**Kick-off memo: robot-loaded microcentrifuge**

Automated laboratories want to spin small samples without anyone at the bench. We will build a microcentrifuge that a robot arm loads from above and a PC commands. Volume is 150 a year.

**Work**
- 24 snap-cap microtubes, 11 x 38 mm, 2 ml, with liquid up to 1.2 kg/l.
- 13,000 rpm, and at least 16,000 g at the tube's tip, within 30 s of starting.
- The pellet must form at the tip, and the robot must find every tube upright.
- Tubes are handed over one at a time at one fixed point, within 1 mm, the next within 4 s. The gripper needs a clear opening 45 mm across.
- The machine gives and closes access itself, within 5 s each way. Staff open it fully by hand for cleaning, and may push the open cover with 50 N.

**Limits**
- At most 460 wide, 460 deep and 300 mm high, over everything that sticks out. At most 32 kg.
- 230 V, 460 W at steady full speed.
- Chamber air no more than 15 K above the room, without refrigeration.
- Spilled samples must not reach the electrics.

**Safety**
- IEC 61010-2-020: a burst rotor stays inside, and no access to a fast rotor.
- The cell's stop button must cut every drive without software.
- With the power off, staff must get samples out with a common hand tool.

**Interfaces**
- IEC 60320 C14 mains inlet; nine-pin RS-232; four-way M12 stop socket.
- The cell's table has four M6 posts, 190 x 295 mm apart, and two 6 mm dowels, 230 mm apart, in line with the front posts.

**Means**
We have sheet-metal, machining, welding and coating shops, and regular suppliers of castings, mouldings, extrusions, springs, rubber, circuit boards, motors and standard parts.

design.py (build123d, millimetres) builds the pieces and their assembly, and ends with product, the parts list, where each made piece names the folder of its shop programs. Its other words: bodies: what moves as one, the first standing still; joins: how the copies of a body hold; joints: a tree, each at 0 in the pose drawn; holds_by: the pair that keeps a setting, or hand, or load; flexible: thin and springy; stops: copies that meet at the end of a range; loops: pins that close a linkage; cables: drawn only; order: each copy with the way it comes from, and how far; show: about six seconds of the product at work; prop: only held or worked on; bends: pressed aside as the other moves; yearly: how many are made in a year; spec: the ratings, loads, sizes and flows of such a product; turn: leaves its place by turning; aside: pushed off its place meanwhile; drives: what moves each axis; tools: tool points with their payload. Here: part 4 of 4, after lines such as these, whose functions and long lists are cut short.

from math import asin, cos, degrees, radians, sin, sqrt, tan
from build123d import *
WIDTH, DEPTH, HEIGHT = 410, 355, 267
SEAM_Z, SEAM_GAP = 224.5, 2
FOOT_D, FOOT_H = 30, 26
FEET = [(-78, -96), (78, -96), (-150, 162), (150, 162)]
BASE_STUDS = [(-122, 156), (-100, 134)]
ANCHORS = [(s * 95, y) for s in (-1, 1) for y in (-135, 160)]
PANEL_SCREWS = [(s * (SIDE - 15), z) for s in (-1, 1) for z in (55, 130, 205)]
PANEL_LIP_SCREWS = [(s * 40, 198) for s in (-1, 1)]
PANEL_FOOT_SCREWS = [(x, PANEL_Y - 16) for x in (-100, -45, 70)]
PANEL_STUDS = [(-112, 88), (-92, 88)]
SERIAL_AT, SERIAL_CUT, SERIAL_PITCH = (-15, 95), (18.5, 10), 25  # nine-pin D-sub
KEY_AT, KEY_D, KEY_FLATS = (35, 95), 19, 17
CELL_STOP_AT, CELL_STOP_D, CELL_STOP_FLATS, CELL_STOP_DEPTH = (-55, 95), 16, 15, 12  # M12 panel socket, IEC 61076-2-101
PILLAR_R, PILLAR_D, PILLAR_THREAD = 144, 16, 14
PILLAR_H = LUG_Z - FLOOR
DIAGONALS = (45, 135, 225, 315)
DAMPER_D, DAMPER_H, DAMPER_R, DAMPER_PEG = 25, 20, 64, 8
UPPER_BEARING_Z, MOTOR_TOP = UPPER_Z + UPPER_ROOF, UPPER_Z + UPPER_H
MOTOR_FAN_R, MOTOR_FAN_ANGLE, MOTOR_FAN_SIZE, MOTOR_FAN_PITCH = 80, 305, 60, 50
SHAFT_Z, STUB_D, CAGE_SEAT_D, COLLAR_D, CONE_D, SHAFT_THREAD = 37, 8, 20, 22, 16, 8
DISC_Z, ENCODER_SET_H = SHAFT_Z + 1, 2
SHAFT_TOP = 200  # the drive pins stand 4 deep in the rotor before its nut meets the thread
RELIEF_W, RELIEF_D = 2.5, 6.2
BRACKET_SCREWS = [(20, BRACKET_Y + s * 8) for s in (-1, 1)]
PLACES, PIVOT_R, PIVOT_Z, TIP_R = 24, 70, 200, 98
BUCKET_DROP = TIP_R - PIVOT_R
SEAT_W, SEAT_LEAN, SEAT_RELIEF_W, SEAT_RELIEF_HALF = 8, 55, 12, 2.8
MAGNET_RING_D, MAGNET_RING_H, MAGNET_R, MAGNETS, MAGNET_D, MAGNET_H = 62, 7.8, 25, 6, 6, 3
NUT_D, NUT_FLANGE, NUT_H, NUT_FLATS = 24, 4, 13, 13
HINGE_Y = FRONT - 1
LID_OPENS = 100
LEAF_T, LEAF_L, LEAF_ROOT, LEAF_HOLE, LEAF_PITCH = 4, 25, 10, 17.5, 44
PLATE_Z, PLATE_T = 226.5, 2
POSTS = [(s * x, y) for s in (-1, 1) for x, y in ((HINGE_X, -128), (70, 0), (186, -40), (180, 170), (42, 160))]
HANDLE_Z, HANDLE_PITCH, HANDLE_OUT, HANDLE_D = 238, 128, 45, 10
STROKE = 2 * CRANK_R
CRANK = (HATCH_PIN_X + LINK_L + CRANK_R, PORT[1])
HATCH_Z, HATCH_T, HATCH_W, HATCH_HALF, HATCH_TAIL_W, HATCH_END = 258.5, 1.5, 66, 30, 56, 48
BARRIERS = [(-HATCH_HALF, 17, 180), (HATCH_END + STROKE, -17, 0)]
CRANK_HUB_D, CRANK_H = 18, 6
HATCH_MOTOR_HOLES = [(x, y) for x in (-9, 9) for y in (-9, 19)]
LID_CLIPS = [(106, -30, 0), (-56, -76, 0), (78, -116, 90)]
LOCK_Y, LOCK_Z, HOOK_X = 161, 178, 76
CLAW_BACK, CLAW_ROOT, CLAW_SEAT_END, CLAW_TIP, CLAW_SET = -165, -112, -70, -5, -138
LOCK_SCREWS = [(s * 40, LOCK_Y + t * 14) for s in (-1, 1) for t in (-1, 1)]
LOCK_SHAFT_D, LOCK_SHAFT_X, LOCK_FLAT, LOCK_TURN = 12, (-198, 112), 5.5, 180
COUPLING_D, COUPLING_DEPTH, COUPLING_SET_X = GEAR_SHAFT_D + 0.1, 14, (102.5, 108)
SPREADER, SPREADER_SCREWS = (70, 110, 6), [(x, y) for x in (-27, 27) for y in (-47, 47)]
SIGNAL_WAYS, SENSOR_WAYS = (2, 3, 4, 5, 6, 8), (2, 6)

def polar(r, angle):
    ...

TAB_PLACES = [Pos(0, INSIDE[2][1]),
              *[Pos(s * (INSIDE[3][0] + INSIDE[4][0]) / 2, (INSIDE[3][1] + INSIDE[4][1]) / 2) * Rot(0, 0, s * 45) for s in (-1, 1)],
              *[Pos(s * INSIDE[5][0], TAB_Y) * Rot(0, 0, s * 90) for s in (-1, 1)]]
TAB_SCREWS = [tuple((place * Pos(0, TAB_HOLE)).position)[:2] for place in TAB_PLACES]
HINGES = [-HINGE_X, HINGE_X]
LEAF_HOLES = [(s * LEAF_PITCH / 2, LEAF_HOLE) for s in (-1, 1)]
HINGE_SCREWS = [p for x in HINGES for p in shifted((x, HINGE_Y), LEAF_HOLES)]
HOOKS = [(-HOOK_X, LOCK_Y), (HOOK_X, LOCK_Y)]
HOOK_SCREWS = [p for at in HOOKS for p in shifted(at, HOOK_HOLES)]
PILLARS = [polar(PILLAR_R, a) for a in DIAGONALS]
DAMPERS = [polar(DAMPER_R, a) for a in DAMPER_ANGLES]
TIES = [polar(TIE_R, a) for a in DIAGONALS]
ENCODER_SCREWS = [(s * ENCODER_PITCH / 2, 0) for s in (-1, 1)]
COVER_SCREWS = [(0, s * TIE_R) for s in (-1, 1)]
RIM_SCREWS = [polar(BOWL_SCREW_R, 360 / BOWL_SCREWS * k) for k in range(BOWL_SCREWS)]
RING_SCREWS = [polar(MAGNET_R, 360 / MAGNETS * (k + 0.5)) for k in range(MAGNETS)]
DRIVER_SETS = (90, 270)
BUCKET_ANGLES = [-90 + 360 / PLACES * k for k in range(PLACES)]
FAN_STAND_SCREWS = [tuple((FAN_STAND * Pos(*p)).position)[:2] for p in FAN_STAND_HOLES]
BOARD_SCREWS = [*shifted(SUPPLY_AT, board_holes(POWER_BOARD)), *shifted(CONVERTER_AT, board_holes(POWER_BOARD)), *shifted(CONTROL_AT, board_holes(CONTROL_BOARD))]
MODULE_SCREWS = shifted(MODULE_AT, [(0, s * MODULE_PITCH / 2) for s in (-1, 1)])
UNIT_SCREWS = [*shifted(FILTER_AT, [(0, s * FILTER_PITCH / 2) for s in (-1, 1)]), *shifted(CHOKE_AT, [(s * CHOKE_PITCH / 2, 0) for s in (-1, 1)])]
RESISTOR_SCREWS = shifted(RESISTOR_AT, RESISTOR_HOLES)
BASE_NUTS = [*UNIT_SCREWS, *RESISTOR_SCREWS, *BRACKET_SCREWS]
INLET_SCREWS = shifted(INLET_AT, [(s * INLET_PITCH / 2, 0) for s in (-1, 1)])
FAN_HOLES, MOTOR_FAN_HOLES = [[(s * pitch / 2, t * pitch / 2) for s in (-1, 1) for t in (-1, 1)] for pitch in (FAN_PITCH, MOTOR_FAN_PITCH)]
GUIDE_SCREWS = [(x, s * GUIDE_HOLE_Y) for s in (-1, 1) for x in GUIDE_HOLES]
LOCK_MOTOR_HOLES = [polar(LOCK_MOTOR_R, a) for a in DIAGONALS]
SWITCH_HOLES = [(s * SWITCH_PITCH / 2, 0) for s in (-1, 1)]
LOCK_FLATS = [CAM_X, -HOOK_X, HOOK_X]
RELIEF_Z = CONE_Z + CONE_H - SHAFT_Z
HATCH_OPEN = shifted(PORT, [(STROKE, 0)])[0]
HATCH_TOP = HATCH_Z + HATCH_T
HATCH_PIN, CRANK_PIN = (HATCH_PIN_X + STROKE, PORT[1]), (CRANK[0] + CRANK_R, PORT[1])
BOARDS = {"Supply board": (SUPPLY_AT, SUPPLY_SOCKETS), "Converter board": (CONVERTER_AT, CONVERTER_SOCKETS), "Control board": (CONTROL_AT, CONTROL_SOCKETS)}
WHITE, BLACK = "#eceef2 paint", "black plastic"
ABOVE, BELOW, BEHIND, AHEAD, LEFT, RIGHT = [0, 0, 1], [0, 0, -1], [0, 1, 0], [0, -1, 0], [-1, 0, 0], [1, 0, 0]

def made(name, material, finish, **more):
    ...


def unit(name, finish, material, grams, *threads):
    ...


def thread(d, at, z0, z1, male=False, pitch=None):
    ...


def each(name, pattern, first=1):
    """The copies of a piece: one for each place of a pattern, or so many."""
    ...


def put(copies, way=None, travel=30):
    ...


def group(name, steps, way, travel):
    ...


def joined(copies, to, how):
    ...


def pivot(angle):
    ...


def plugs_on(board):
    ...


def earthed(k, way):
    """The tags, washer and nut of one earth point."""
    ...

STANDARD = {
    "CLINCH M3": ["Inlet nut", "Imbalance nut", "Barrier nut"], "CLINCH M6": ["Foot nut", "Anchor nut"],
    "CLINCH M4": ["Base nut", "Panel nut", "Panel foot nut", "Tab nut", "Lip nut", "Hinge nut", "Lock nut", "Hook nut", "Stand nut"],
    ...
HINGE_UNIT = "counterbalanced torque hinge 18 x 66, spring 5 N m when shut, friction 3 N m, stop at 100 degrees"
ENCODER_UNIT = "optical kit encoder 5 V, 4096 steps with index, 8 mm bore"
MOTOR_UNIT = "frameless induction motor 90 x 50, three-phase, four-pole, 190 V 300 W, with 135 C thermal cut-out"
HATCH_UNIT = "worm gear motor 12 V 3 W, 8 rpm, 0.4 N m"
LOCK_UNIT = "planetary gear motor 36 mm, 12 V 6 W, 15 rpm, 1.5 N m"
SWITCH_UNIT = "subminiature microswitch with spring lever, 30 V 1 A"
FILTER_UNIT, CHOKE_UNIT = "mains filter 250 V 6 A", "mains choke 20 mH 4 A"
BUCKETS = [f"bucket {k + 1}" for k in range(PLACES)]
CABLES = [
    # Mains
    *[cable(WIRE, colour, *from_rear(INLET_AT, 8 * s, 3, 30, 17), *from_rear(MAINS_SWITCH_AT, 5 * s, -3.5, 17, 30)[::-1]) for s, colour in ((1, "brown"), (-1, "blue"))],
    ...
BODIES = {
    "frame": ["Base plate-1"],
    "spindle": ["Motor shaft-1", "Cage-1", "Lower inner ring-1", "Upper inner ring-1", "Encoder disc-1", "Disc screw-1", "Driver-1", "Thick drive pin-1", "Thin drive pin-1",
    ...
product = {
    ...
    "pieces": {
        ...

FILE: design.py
        **made("Housing tab", "steel DC01", WHITE),
        **made("Deck", "structural steel S355", WHITE),
        **made("Deck rail", "steel DC01", WHITE),
        **made("Hinge sill", "steel DC01", WHITE),
        **made("Bowl gasket", "foam", "black rubber"),
        **made("Hook kerb", "rubber EPDM", "black rubber"),
        **made("Rear panel", "steel DC01", WHITE),
        **made("Guard ring", "structural steel S355", "grey paint"),
        **made("Guard lug", "structural steel S355", "grey paint"),
        **made("Pillar", "free-cutting steel 11SMnPb30", "zinc steel", threads=[thread(6, (0, 0), 0, PILLAR_THREAD), thread(6, (0, 0), PILLAR_H, PILLAR_H - PILLAR_THREAD)]),
        **made("Bowl", "stainless steel 304", "stainless steel"),
        **made("Lower shield", "aluminium 6061-T6", "aluminium"),
        **made("Upper shield", "aluminium 6061-T6", "aluminium"),
        **made("Motor jacket", "aluminium 6061-T6", "aluminium"),
        **made("Fan stand", "galvanised steel DX51D", "zinc steel"),
        **made("Motor shaft", "alloy steel 42CrMo4", "steel", threads=[thread(SHAFT_THREAD, (0, 0), SHAFT_TOP - SHAFT_Z, RELIEF_Z + RELIEF_W, True)]),
        **made("Driver", "alloy steel 42CrMo4", "blackened steel"),
        **made("Motor cover", "acetal (POM)", BLACK),
        **made("Motor sleeve", "rubber EPDM", "black rubber"),
        **made("Sensor bracket", "galvanised steel DX51D", "zinc steel"),
        **made("Rotor", "aluminium 7075-T6", "black anodised aluminium"),
        **made("Bucket", "aluminium 7075-T6", "aluminium"),
        **made("Windshield", "aluminium 6061-T6", "black anodised aluminium"),
        **made("Magnet ring", "aluminium 7075-T6", "black anodised aluminium"),
        **made("Rotor nut", "stainless steel 303", "stainless steel", threads=[thread(SHAFT_THREAD, (0, 0), 0, NUT_H)]),
        **made("Lid top", "steel DC01", WHITE),
        **made("Lid skirt", "steel DC01", WHITE),
        **made("Lid back", "structural steel S355", WHITE),
        **made("Lid post", "mild steel S235", WHITE),
        **made("Lid plate", "structural steel S355", WHITE),
        **made("Lid collar", "structural steel S355", WHITE),
        **made("Connector shelf", "steel DC01", WHITE),
        **made("Port ring", "acetal (POM)", BLACK),
        **made("Port sleeve", "aluminium 6061-T6", "black anodised aluminium"),
        **made("Sight glass", "PC", "clear"),
        **made("Glass bezel", "PC", "white plastic"),
        **made("Hatch carrier", "galvanised steel DX51D", "zinc steel"),
        **made("Hatch guide", "acetal (POM)", BLACK),
        **made("Hatch", "stainless steel 304", "stainless steel"),
        **made("Hatch link", "brass C260", "brass"),
        **made("Hatch crank", "aluminium 6061-T6", "aluminium"),
        **made("Lid hook", "case-hardening steel 16MnCr5", "zinc steel"),
        **made("Lock claw", "case-hardening steel 16MnCr5", "blackened steel"),
        **made("Lock cam", "aluminium 6061-T6", "aluminium"),
        **made("Lock frame", "galvanised steel DX51D", "zinc steel"),
        **made("Lock shaft", "stainless steel 303", "stainless steel"),
        **made("Heat spreader", "aluminium 6061-T6", "aluminium"),
        **made("Supply board", "FR4", "green"),
        **made("Converter board", "FR4", "green"),
        **made("Control board", "FR4", "green"),
        **{piece: {"bought": size} for size, pieces in STANDARD.items() for piece in pieces},
        "Foot": unit("rubber foot 30 x 26 with M6 stud", "black rubber", "rubber", 28, thread(6, (0, 0), FOOT_H, FOOT_H + 10, True)),
        "Damper": unit("rubber-metal mount 25 x 20, M6 stud and bush, with anti-twist pegs", "black rubber", "rubber", 32,
                       thread(6, (0, 0), DAMPER_H, DAMPER_H + 18, True), thread(6, (0, 0), 0, 8)),
        "Stator": unit(MOTOR_UNIT, "copper", "steel", 1850),
        "Cage": unit(MOTOR_UNIT, "steel", "steel", 580),
        "Wave spring": unit("wave spring washer for a 35 mm bearing, 80 N at 1.5, free height 3", "blackened steel", "spring steel", 1),
        "Encoder case": unit(ENCODER_UNIT, BLACK, "PC", 20),
        "Encoder disc": unit(ENCODER_UNIT, "aluminium", "aluminium", 4, {**thread(3, (0, 0), 0, 0), "from": [0, -6.5, ENCODER_SET_H], "to": [0, -STUB_D / 2, ENCODER_SET_H]}),
        "Speed sensor": unit("two-wire Hall speed sensor 12 V, 7 and 14 mA, flat case", BLACK, "PBT", 4),
        "Imbalance sensor": unit("linear Hall sensor 5 V, 25 mV/mT, flat case", BLACK, "PBT", 4),
        "Circlip": unit("internal circlip DIN 472 25 x 1.2", "stainless steel", "stainless spring steel 301", 1),
        "Rim seal": unit("self-adhesive hollow EPDM sponge profile 8 x 7.5, 60 N a metre at 2", "black rubber", "foam", 5),
        "Microswitch": unit(SWITCH_UNIT, BLACK, "PBT", 2),
        **{f"{name} switch lever": {**unit(SWITCH_UNIT, "stainless steel", "stainless spring steel 301", 0.2), "flexible": True} for name in ("Lid", "Lock", "Hatch")},
        "Light barrier": unit("fork light barrier 5 V, 4 mm gap", BLACK, "PC", 2),
        "Hatch gearmotor": unit(HATCH_UNIT, "zinc steel", "zinc", 145, *[thread(3, at, 0, 7) for at in HATCH_MOTOR_HOLES]),
        "Hatch motor shaft": unit(HATCH_UNIT, "steel", "steel", 5),
        "Lock gearmotor": unit(LOCK_UNIT, "zinc steel", "steel", 310, *[thread(3, at, 0, -8) for at in LOCK_MOTOR_HOLES]),
        "Lock motor shaft": unit(LOCK_UNIT, "steel", "steel", 6),
        "Lock bush": unit("clip bearing 12 x 13.2 for 2 mm sheet", "grey plastic", "PA6", 0.2),
        "Lock spacer": unit("spacer sleeve 3.2 x 6 x 20", "brass", "brass", 3),
        "Hatch switch spacer": unit("spacer sleeve 2.2 x 4 x 2.5", "brass", "brass", 0.2),
        "Link pin": unit("shoulder screw DIN 923 M3 x 2.5", "stainless steel", "stainless steel", 1, thread(3, (0, 0), 0, -4.5, True)),
        "Hinge body": unit(HINGE_UNIT, "black paint", "steel", 95),
        "Hinge leaf": unit(HINGE_UNIT, "black paint", "steel", 115, *[thread(4, at, PLATE_Z - SEAM_Z, PLATE_Z - SEAM_Z - LEAF_T) for at in LEAF_HOLES]),
        "Handle": unit("bow handle 10 x 128, M5", "aluminium", "aluminium", 40, *[thread(5, (s * HANDLE_PITCH / 2, 0), 0, 12) for s in (-1, 1)]),
        "Grommet": unit("rubber grommet 7 x 11 with raised collar, for 3 mm sheet", "black rubber", "rubber", 1),
        "Sealing washer": unit("washer 4.3 x 12 with bonded EPDM face", "stainless steel", "stainless steel 304", 1),
        "Lead bush": unit("push-in rubber cable bush 8 x 11", "black rubber", "rubber", 1),
        "Cable clip": unit("self-adhesive tie mount 13 x 13 with cable tie", "white plastic", "PA6", 1),
        "Earth washer": unit("serrated lock washer DIN 6798 A 4.3", "zinc steel", "spring steel", 0.1),
        "Earth tag": unit("earth tab M4 with locking 6.3 mm push-on receptacle", "tin", "brass", 2),
        "Bowl stud": unit("weld stud ISO 13918 PT M4 x 10", "stainless steel", "stainless steel 304", 1, thread(4, (0, 0), 1, 10, True)),
        "Mains inlet": unit("IEC 60320 C14 inlet 250 V with two T 4 A fuses", BLACK, "PA6", 22),
        "Mains switch": unit("snap-in rocker switch, two-pole, 250 V 10 A", BLACK, "PA6", 6),
        "Mains filter": unit(FILTER_UNIT, "tin", "steel", 85),
        "Filter terminals": unit(FILTER_UNIT, BLACK, "PA6", 5),
        "Mains choke": unit(CHOKE_UNIT, "blackened steel", "steel", 520),
        "Choke coil": unit(CHOKE_UNIT, "#d9b23a plastic", "PA6", 170),
        "Brake resistor": unit("brake resistor 160 ohm 100 W with thermal fuse", "gold anodised aluminium", "aluminium", 120),
        "Power module": unit("IGBT inverter module STGIPS10K60T with shutdown input, 600 V 10 A", BLACK, "epoxy", 13),
        "Serial socket": unit("nine-pin D-sub socket, RS-232", "tin", "steel", 8, *[thread(3, (s * SERIAL_PITCH / 2, 0), 0, -4) for s in (-1, 1)]),
        "Jack post": unit("D-sub jack post M3 x 6", "nickel", "brass", 1, thread(3, (0, 0), 0, -6, True)),

        "Key switch": unit("key switch 19 mm, 30 V 1 A", "chrome", "zinc", 30, thread(KEY_D, (0, 0), 0, -14, True, 1)),
        "Key switch nut": unit("panel nut M19 x 1", "nickel", "brass", 5, thread(KEY_D, (0, 0), 0, 4.5, False, 1)),
        "Stop socket": unit("M12 panel socket, four-way, 30 V 4 A", "nickel", "brass", 16, thread(CELL_STOP_D, (0, 0), 0, -CELL_STOP_DEPTH, True, 1.5)),
        "Stop socket nut": unit("panel nut M16 x 1.5", "nickel", "brass", 3, thread(CELL_STOP_D, (0, 0), 0, 3, False, 1.5)),
        "Fan": unit("fan 80 x 25, 12 V 2 W", BLACK, "PBT", 80),
        "Motor fan": unit("fan 60 x 25, 12 V 1.5 W, 11 l/s", BLACK, "PBT", 55),
        "Lid connector": unit("snap-in panel socket, ten-way, 3 mm pitch, 250 V 5 A", BLACK, "PA6", 4),
        "Lid plug": unit("latching cable plug, ten-way, 3 mm pitch, 250 V 5 A", BLACK, "PA6", 3),
        **{f"Signal plug {n}": unit(f"JST XH socket and plug, {n}-way, 3 A", "white plastic", "PA6", 1) for n in SIGNAL_WAYS},
        **{f"Sensor plug {n}": unit(f"JST PH socket and plug, {n}-way, 2 A", "white plastic", "PA6", 1) for n in SENSOR_WAYS},
        "Winding plug": unit("JST VH socket and plug, 2-way, 250 V 10 A", "white plastic", "PA6", 2),
        **{f"Ribbon plug {n}": unit(f"box header and ribbon plug, {n}-way", "grey plastic", "PBT", 4) for n in (10, 16)},
        **{f"Power plug {n}": unit(f"terminal socket and plug 7.62 mm, {n}-way, 400 V 12 A", "green plastic", "PA6", 6) for n in (2, 3)},
        "Tube": {**unit("microtube 2 ml, 11 x 38, with snap cap", "white plastic", "PP", 1), "prop": True},
    },
    "bodies": BODIES,
    "joins": [
        *joined([*each("Foot nut", FEET), *each("Anchor nut", ANCHORS), *each("Base nut", BASE_NUTS), *each("Board standoff", BOARD_SCREWS), *each("Earth stud", BASE_STUDS)],
                "Base plate-1", "press"),
        *[join for board in BOARDS for join in joined(plugs_on(board), f"{board}-1", "solder")],
        ["Power module-1", "Converter board-1", "solder"],
        # The outer rings slide into the shields: the lower one stands on its shoulder, and the wave spring bears on the upper one
        *joined(["Cage-1", "Lower inner ring-1", "Upper inner ring-1"], "Motor shaft-1", "press"),
        *joined(["Thick drive pin-1", "Thin drive pin-1"], "Driver-1", "press"),
        ["Motor jacket-1", "Stator-1", "press"],  # shrunk on at 150 C
        *joined(each("Stand nut", FAN_STAND_SCREWS + MOTOR_FAN_HOLES), "Fan stand-1", "press"),
        ["Lead bush-1", "Lower shield-1", "press"],
        ["Imbalance magnet-1", "Upper shield-1", "glue"],
        ["Imbalance nut-1", "Sensor bracket-1", "press"],
        *joined(each("Guard lug", PILLARS), "Guard ring-1", "weld"),  # MIG fillets
        *joined([*each("Panel foot nut", PANEL_FOOT_SCREWS), *each("Inlet nut", INLET_SCREWS), *each("Earth stud", PANEL_STUDS, 5)], "Rear panel-1", "press"),
        ["Mains switch-1", "Rear panel-1", "snap"],
        # Deck, rail and sills are stitched in, and their seams are sealed all round before coating; the tabs are spot-welded
        *joined(["Deck-1", "Deck rail-1", *each("Housing tab", TAB_PLACES)], "Housing-1", "weld"),
        *joined(["Deck rail-1", *each("Hinge sill", HINGES)], "Deck-1", "weld"),
        *[[nut, tab, "press"] for nut, tab in zip(each("Tab nut", TAB_PLACES), each("Housing tab", TAB_PLACES))],
        *joined(each("Panel nut", PANEL_SCREWS), "Housing-1", "press"),
        *joined(each("Cable clip", 2), "Housing-1", "glue"),
        *joined([*each("Rim nut", RIM_SCREWS), *each("Hinge nut", HINGE_SCREWS), "Earth stud-3"], "Deck-1", "press"),
        *joined(each("Lip nut", PANEL_LIP_SCREWS), "Deck rail-1", "press"),
        ["Grommet-1", "Deck-1", "snap"],
        *joined([*each("Hook kerb", HOOKS), "Bowl gasket-1"], "Deck-1", "glue"),
        *joined(each("Lock nut", LOCK_SCREWS), "Lock frame-1", "press"),
        *joined(each("Lock bush", 2), "Lock frame-1", "snap"),
        ["Stop pin-1", "Lock cam-1", "press"],
        ["Bowl stud-1", "Bowl-1", "weld"],  # stud-welded
        *joined(each("Rim seal", 2), "Bowl-1", "glue"),
        ["Motor sleeve-1", "Bowl-1", "snap"],
        ["Circlip-1", "Rotor-1", "snap"],
        ["Windshield-1", "Rotor-1", "glue"],  # epoxy all round the rim, before balancing; the magnet ring's screws hold the floor
        *joined(each("Magnet", MAGNETS), "Magnet ring-1", "glue"),
        *[[tube, bucket, "rests"] for tube, bucket in zip(each("Tube", PLACES), each("Bucket", PLACES))],
        *joined(["Lid top-1", "Lid back-1"], "Lid skirt-1", "weld"),  # TIG, ground flush
        ["Lid back-1", "Lid top-1", "weld"],
        *joined(each("Lid post", POSTS), "Lid top-1", "weld"),  # TIG fillets in a jig, before the skirt goes on, so the posts keep their length
        ["Lid collar-1", "Lid plate-1", "weld"],  # MIG stitches
        ["Connector shelf-1", "Lid plate-1", "weld"],  # spot welds
        ["Port ring-1", "Lid top-1", "snap"],
        *joined(["Sight glass-1", "Glass bezel-1"], "Lid top-1", "glue"),
        *joined(["Sight glass-2", *each("Cable clip", LID_CLIPS, 3)], "Lid plate-1", "glue"),
        *joined([*each("Hook nut", HOOK_SCREWS), *each("Carrier standoff", GUIDE_SCREWS), "Earth stud-4"], "Lid plate-1", "press"),
        ["Lid connector-1", "Connector shelf-1", "snap"],
        ["Lid plug-1", "Lid connector-1", "snap"],
        *joined(each("Barrier nut", BARRIERS), "Hatch carrier-1", "press"),
    ],
    "joints": [
        {"name": "spindle", "type": "hinge", "on": "frame", "moves": "spindle", "at": [0, 0, UPPER_BEARING_Z], "axis": ABOVE},
        *[{"name": name, "type": "hinge", "on": "spindle", "moves": name, **pivot(a), "range": [0, 90], "holds_by": "load"} for name, a in zip(BUCKETS, BUCKET_ANGLES)],
        {"name": "lid", "type": "hinge", "on": "frame", "moves": "lid", "at": [0, HINGE_Y, SEAM_Z], "axis": RIGHT, "range": [0, LID_OPENS],
         "holds_by": ["Hinge leaf-1", "Hinge body-1"]},
        {"name": "hatch crank", "type": "hinge", "on": "lid", "moves": "crank", "at": [*CRANK, HATCH_TOP - CRANK_H], "axis": ABOVE, "range": [0, 180]},
        {"name": "hatch link", "type": "hinge", "on": "crank", "moves": "link", "at": [*CRANK_PIN, HATCH_TOP + 1], "axis": ABOVE},
        {"name": "hatch", "type": "slide", "on": "lid", "moves": "hatch", "at": [*HATCH_OPEN, HATCH_Z], "axis": LEFT, "range": [0, STROKE]},
        # The gearbox's drag keeps the lock where it stopped; the emergency key overcomes it
        {"name": "lock", "type": "hinge", "on": "frame", "moves": "lock", "at": [0, LOCK_Y, LOCK_Z], "axis": RIGHT, "range": [0, LOCK_TURN],
         "holds_by": ["Lock motor shaft-1", "Lock gearmotor-1"]},
    ],
    "bends": [["Lid switch lever-1", "Lid hook-1"], ["Lock switch lever-1", "Lock cam-1"], ["Hatch switch lever-1", "Hatch-1"]],
    "loops": [{"between": ["link", "hatch"], "at": [*HATCH_PIN, HATCH_TOP + 1], "axis": ABOVE}],
    "stops": [
        *[{"joint": name, "at": at, "between": [f"Bucket-{k + 1}", "Rotor-1"]} for k, name in enumerate(BUCKETS) for at in (0, 90)],
        *[{"joint": "lid", "at": at, "between": ["Hinge leaf-1", "Hinge body-1"]} for at in (0, LID_OPENS)],
        *[{"joint": "hatch", "at": at, "between": ["Hatch-1", "Hatch guide-1"]} for at in (0, STROKE)],
        *[{"joint": "lock", "at": at, "between": ["Stop pin-1", "Lock frame-1"]} for at in (0, LOCK_TURN)],
    ],
    "drives": [
        # Direct drive, 13,000 rpm, against 0.2 N m of air drag. It brakes electrically, and the converter holds a place by the encoder, with the field kept up
        {"joint": "spindle", "by": ["Stator-1", "Cage-1"], "rated": 0.22, "peak": 0.34, "speed": 13000 * 6},
        {"joint": "hatch crank", "by": ["Hatch gearmotor-1", "Hatch motor shaft-1"], "rated": 0.4, "peak": 0.6, "speed": 8 * 6},
        {"joint": "lock", "by": ["Lock gearmotor-1", "Lock motor shaft-1"], "rated": 1.5, "peak": 3, "speed": 15 * 6},
    ],
    "tools": [{"on": bucket, "at": [*polar(PIVOT_R, a), PIVOT_Z - BUCKET_DROP], "payload_kg": 0.0024} for bucket, a in zip(each("Bucket", PLACES), BUCKET_ANGLES)],
    "cables": CABLES,
    "order": [
        put("Base plate-1"),
        put([*each("Foot nut", FEET), *each("Anchor nut", ANCHORS)], ABOVE),
        put([*each("Base nut", BASE_NUTS), *each("Board standoff", BOARD_SCREWS), *each("Earth stud", BASE_STUDS), *each("Foot", FEET)], BELOW),
        put(["Heat spreader-1", "Brake resistor-1"], ABOVE),
        put(["Mains filter-1", "Filter terminals-1"], ABOVE),
        put(["Mains choke-1", "Choke coil-1"], ABOVE),
        put(each("Spreader screw", SPREADER_SCREWS), BELOW),
        put([*each("Unit screw", UNIT_SCREWS), *each("Resistor screw", RESISTOR_SCREWS)], ABOVE, 50),
        *group("converter", [put("Converter board-1"), put("Power module-1", BELOW), put(plugs_on("Converter board"), ABOVE)], ABOVE, 60),
        *group("supply", [put("Supply board-1"), put(plugs_on("Supply board"), ABOVE)], ABOVE, 60),
        *group("control", [put("Control board-1"), put(plugs_on("Control board"), ABOVE)], ABOVE, 60),
        put([*each("Board screw", BOARD_SCREWS), *each("Module screw", MODULE_SCREWS)], ABOVE, 40),
        *earthed(1, ABOVE),
        *earthed(2, ABOVE),
        put(each("Damper", DAMPERS), ABOVE),
        put(each("Damper screw", DAMPERS), BELOW),
        *group("motor", [
            put("Lower shield-1"),
            put("Lead bush-1", RIGHT),
            *group("stator", [put("Stator-1"), put("Motor jacket-1", ABOVE, 60)], ABOVE, 30),
            *group("armature", [put("Motor shaft-1"), put("Cage-1", BELOW, 100), put(["Lower inner ring-1", "Lower outer ring-1"], BELOW),
                                put(["Upper inner ring-1", "Upper outer ring-1"], ABOVE, 70)], ABOVE, 110),
            put("Wave spring-1", ABOVE, 60),
            put("Upper shield-1", ABOVE, 90),
            put(each("Tie screw", TIES), BELOW, 85),
            put(["Encoder case-1", "Encoder disc-1"], BELOW),
            put(each("Encoder screw", ENCODER_SCREWS), BELOW),
            put(["Disc screw-1", "Imbalance magnet-1"], AHEAD, 20),
            *group("driver", [put("Driver-1"), put(["Thick drive pin-1", "Thin drive pin-1"], ABOVE)], ABOVE, 55),
            *[put(screw, [*polar(1, a), 0], 15) for screw, a in zip(each("Driver screw", DRIVER_SETS), DRIVER_SETS)],
            put("Speed sensor-1", ABOVE),
            put("Sensor screw-1", ABOVE),
            *earthed(8, ABOVE)], ABOVE, 60),
        put(each("Damper washer", DAMPERS), ABOVE),
        put(each("Damper nut", DAMPERS), ABOVE),
        *group("imbalance sensor", [put("Sensor bracket-1"), put("Imbalance nut-1", RIGHT), put("Imbalance sensor-1", LEFT), put("Imbalance screw-1", LEFT)], AHEAD, 15),
        put(each("Bracket screw", BRACKET_SCREWS), ABOVE),
        *group("motor fan", [
            put("Fan stand-1"),
            put(each("Stand nut", FAN_STAND_SCREWS), ABOVE, 10),
            put(each("Stand nut", MOTOR_FAN_HOLES, 3), [*polar(1, MOTOR_FAN_ANGLE), 0], 10),
            *[put(copies, [*polar(-1, MOTOR_FAN_ANGLE), 0], 35) for copies in ("Motor fan-1", each("Motor fan screw", MOTOR_FAN_HOLES))]], ABOVE, 110),
        put(each("Stand screw", FAN_STAND_SCREWS), BELOW),
        put(each("Pillar", PILLARS), ABOVE),
        put(each("Pillar screw", PILLARS), BELOW),
        *group("guard", [put("Guard ring-1"), *[put(lug, [*polar(1, a), 0]) for lug, a in zip(each("Guard lug", PILLARS), DIAGONALS)]], ABOVE, 100),
        put(each("Guard screw", PILLARS), ABOVE, 100),
        *group("housing", [
            put("Housing-1"),
            put("Deck-1", ABOVE),
            put("Deck rail-1", BEHIND),
            put([*each("Hinge sill", HINGES), *each("Housing tab", TAB_PLACES)], BELOW),
            *[{"put": [nut], "path": [[0, 0, 10], [-x / 5, -y / 5, 0], [0, 0, -30]]} for nut, (x, y) in zip(each("Tab nut", TAB_PLACES), TAB_SCREWS)],
            put([*each("Rim nut", RIM_SCREWS), *each("Hinge nut", HINGE_SCREWS)], BELOW, 10),
            put([*each("Panel nut", PANEL_SCREWS), *each("Lip nut", PANEL_LIP_SCREWS)], AHEAD, 10),
            put(each("Cable clip", 2), BEHIND),
            put(["Earth stud-3", "Grommet-1", *each("Hook kerb", HOOKS)], ABOVE, 15),
            *earthed(3, BELOW),
            {"group": "lock", "steps": [
                put("Lock frame-1"),
                put(each("Lock nut", LOCK_SCREWS), BELOW),
                put("Lock bush-1", RIGHT),
                put("Lock bush-2", LEFT),
                put(each("Lock spacer", LOCK_MOTOR_HOLES), RIGHT),
                put(["Lock gearmotor-1", "Lock motor shaft-1"], RIGHT),
                put(each("Lock motor screw", LOCK_MOTOR_HOLES), LEFT, 35),
                put(["Microswitch-1", "Lid switch lever-1"], RIGHT),
                put(each("Switch screw", 2), RIGHT),
                put(["Microswitch-2", "Lock switch lever-1"], LEFT),
                put(each("Switch screw", 2, 3), LEFT),
                *group("cam", [put("Lock cam-1"), put("Stop pin-1", LEFT)], LEFT, 20),
                put(each("Lock claw", HOOKS), BELOW, 70),
                put("Lock shaft-1", LEFT, 215),
                put(each("Lock set screw", LOCK_FLATS), [0, *polar(1, CLAW_SET)]),
                put(each("Coupling screw", COUPLING_SET_X), ABOVE)]},
            {"put": ["@lock"], "path": [[0, 0, -60], [0, -60, 0], [0, 0, -140]]},
            put(each("Sealing washer", LOCK_SCREWS), ABOVE),
            put(each("Lock screw", LOCK_SCREWS), ABOVE)], ABOVE, 200),
        put(each("Tab screw", TAB_SCREWS), BELOW),
        put("Bowl gasket-1", ABOVE),
        *group("bowl", [put("Bowl-1"), put("Bowl stud-1", BELOW), put("Stud nut-1", BELOW), *earthed(7, BELOW)], ABOVE, 105),
        put([*each("Rim screw", RIM_SCREWS), *each("Rim seal", 2), "Motor sleeve-1"], ABOVE, 95),
        put("Motor cover-1", ABOVE, 80),
        put(each("Cover screw", COVER_SCREWS), ABOVE),
        *group("rotor", [put("Magnet ring-1"), put(each("Magnet", MAGNETS), BELOW), put("Windshield-1", ABOVE), put("Rotor-1", ABOVE, 50),
                         put(each("Ring screw", RING_SCREWS), BELOW)], ABOVE, 70),
        put("Rotor nut-1", ABOVE),
        put("Circlip-1", ABOVE),
        *[{**put(bucket, [*polar(-sin(radians(SEAT_LEAN)), a), cos(radians(SEAT_LEAN))], 60), "turn": {**pivot(a), "angle": SEAT_LEAN}}
          for bucket, a in zip(each("Bucket", PLACES), BUCKET_ANGLES)],
        put(each("Tube", PLACES), ABOVE, 60),
        *group("lid", [
            put("Lid plate-1"),
            put(each("Hook nut", HOOK_SCREWS), ABOVE),
            put([*each("Carrier standoff", GUIDE_SCREWS), "Earth stud-4"], BELOW),
            put("Lid collar-1", BELOW),
            put("Connector shelf-1", ABOVE),
            put(["Sight glass-2", *each("Lid hook", HOOKS)], BELOW),
            put(each("Hook screw", HOOK_SCREWS), BELOW),
            *[put([body, leaf], AHEAD) for body, leaf in zip(each("Hinge body", HINGES), each("Hinge leaf", HINGES))],
            put([*each("Leaf screw", HINGE_SCREWS), *each("Cable clip", LID_CLIPS, 3), "Lid connector-1", "Port sleeve-1"], ABOVE),
            *earthed(4, ABOVE),
            put(["Hatch gearmotor-1", "Hatch motor shaft-1"], ABOVE),
            put(each("Hatch motor screw", HATCH_MOTOR_HOLES), BELOW),
            *group("carrier", [put("Hatch carrier-1"), put(each("Barrier nut", BARRIERS), BELOW)], ABOVE, 30),
            put([*each("Light barrier", BARRIERS), *each("Hatch switch spacer", SWITCH_HOLES)], ABOVE),
            put(["Microswitch-3", "Hatch switch lever-1"], ABOVE),
            put([*each("Barrier screw", BARRIERS), *each("Hatch switch screw", SWITCH_HOLES)], ABOVE),
            put(["Hatch guide-1", "Hatch crank-1"], ABOVE),
            put("Crank screw-1", LEFT, 10),
            put(each("Guide screw", 2), ABOVE),
            *group("hatch", [put("Hatch-1"), put("Hatch link-1", ABOVE), put("Link pin-1", ABOVE), put("Hatch nut-1", BELOW)], BEHIND, 80),
            put("Hatch guide-2", BEHIND),
            put(each("Guide screw", 2, 3), ABOVE),
            put("Link pin-2", ABOVE),
            *group("lid shell", [put("Lid top-1"), put(each("Lid post", POSTS), BELOW, 45), put("Lid skirt-1", BELOW, 45), put("Lid back-1", BEHIND),
                                 put(["Port ring-1", "Sight glass-1"], ABOVE), put("Glass bezel-1", ABOVE),
                                 put("Handle-1", BEHIND), put(each("Handle screw", 2), AHEAD, 12)], ABOVE, 50),
            put(each("Post screw", POSTS), BELOW),
            put("Lid plug-1", BELOW, 20)], ABOVE, 50),  # it hangs on the case's harness, and is pushed home as the lid is offered up
        {**put(each("Hinge screw", HINGE_SCREWS), ABOVE, 15), "aside": {copy: [0, 0, HEIGHT] for body in ("lid", "crank", "link", "hatch") for copy in BODIES[body]}},
        *group("rear panel", [
            put("Rear panel-1"),
            put(each("Panel foot nut", PANEL_FOOT_SCREWS), ABOVE, 10),
            put([*each("Inlet nut", INLET_SCREWS), "Serial socket-1", "Fan-1"], AHEAD),
            put([*each("Earth stud", PANEL_STUDS, 5), "Mains inlet-1", "Mains switch-1", "Key switch-1", "Stop socket-1", *each("Jack post", 2), *each("Fan screw", FAN_HOLES)], BEHIND, 40),
            put(each("Inlet screw", INLET_SCREWS), BEHIND),
            put(["Key switch nut-1", "Stop socket nut-1", *each("Fan nut", FAN_HOLES)], AHEAD),
            *earthed(5, AHEAD),
            *earthed(6, AHEAD)], BEHIND, 40),
        put(each("Panel screw", PANEL_SCREWS + PANEL_LIP_SCREWS), BEHIND),
        put(each("Panel foot screw", PANEL_FOOT_SCREWS), BELOW),
    ],
    "show": [
        {"move": {"lid": 95}, "seconds": 1},
        {"move": {"lid": 0}, "seconds": 0.9},
        {"move": {"lock": LOCK_TURN}, "seconds": 0.4},
        {"move": {"spindle": 45}, "seconds": 0.6},
        {"move": {"hatch crank": 180}, "seconds": 0.7},
        {"move": {"spindle": 765, **{name: 90 for name in BUCKETS}}, "seconds": 0.8},
        {"move": {"spindle": 2205}, "seconds": 0.6, "steady": True},
        {"move": {"spindle": 2865, **{name: 0 for name in BUCKETS}}, "seconds": 0.8},
        {"move": {"hatch crank": 0}, "seconds": 0.7},
        {"move": {"spindle": 2880}, "seconds": 0.4},
        {"move": {"lock": 0}, "seconds": 0.4},
    ],
    "spec": {"size": [WIDTH, 414, HEIGHT], "grams": 27000, "volts": 230, "watts": 460,
             "work": [{"drive": "hatch crank", "by": "motor", "out": "hatch", "travel": STROKE, "newtons": 10, "rated": 400}]},
}
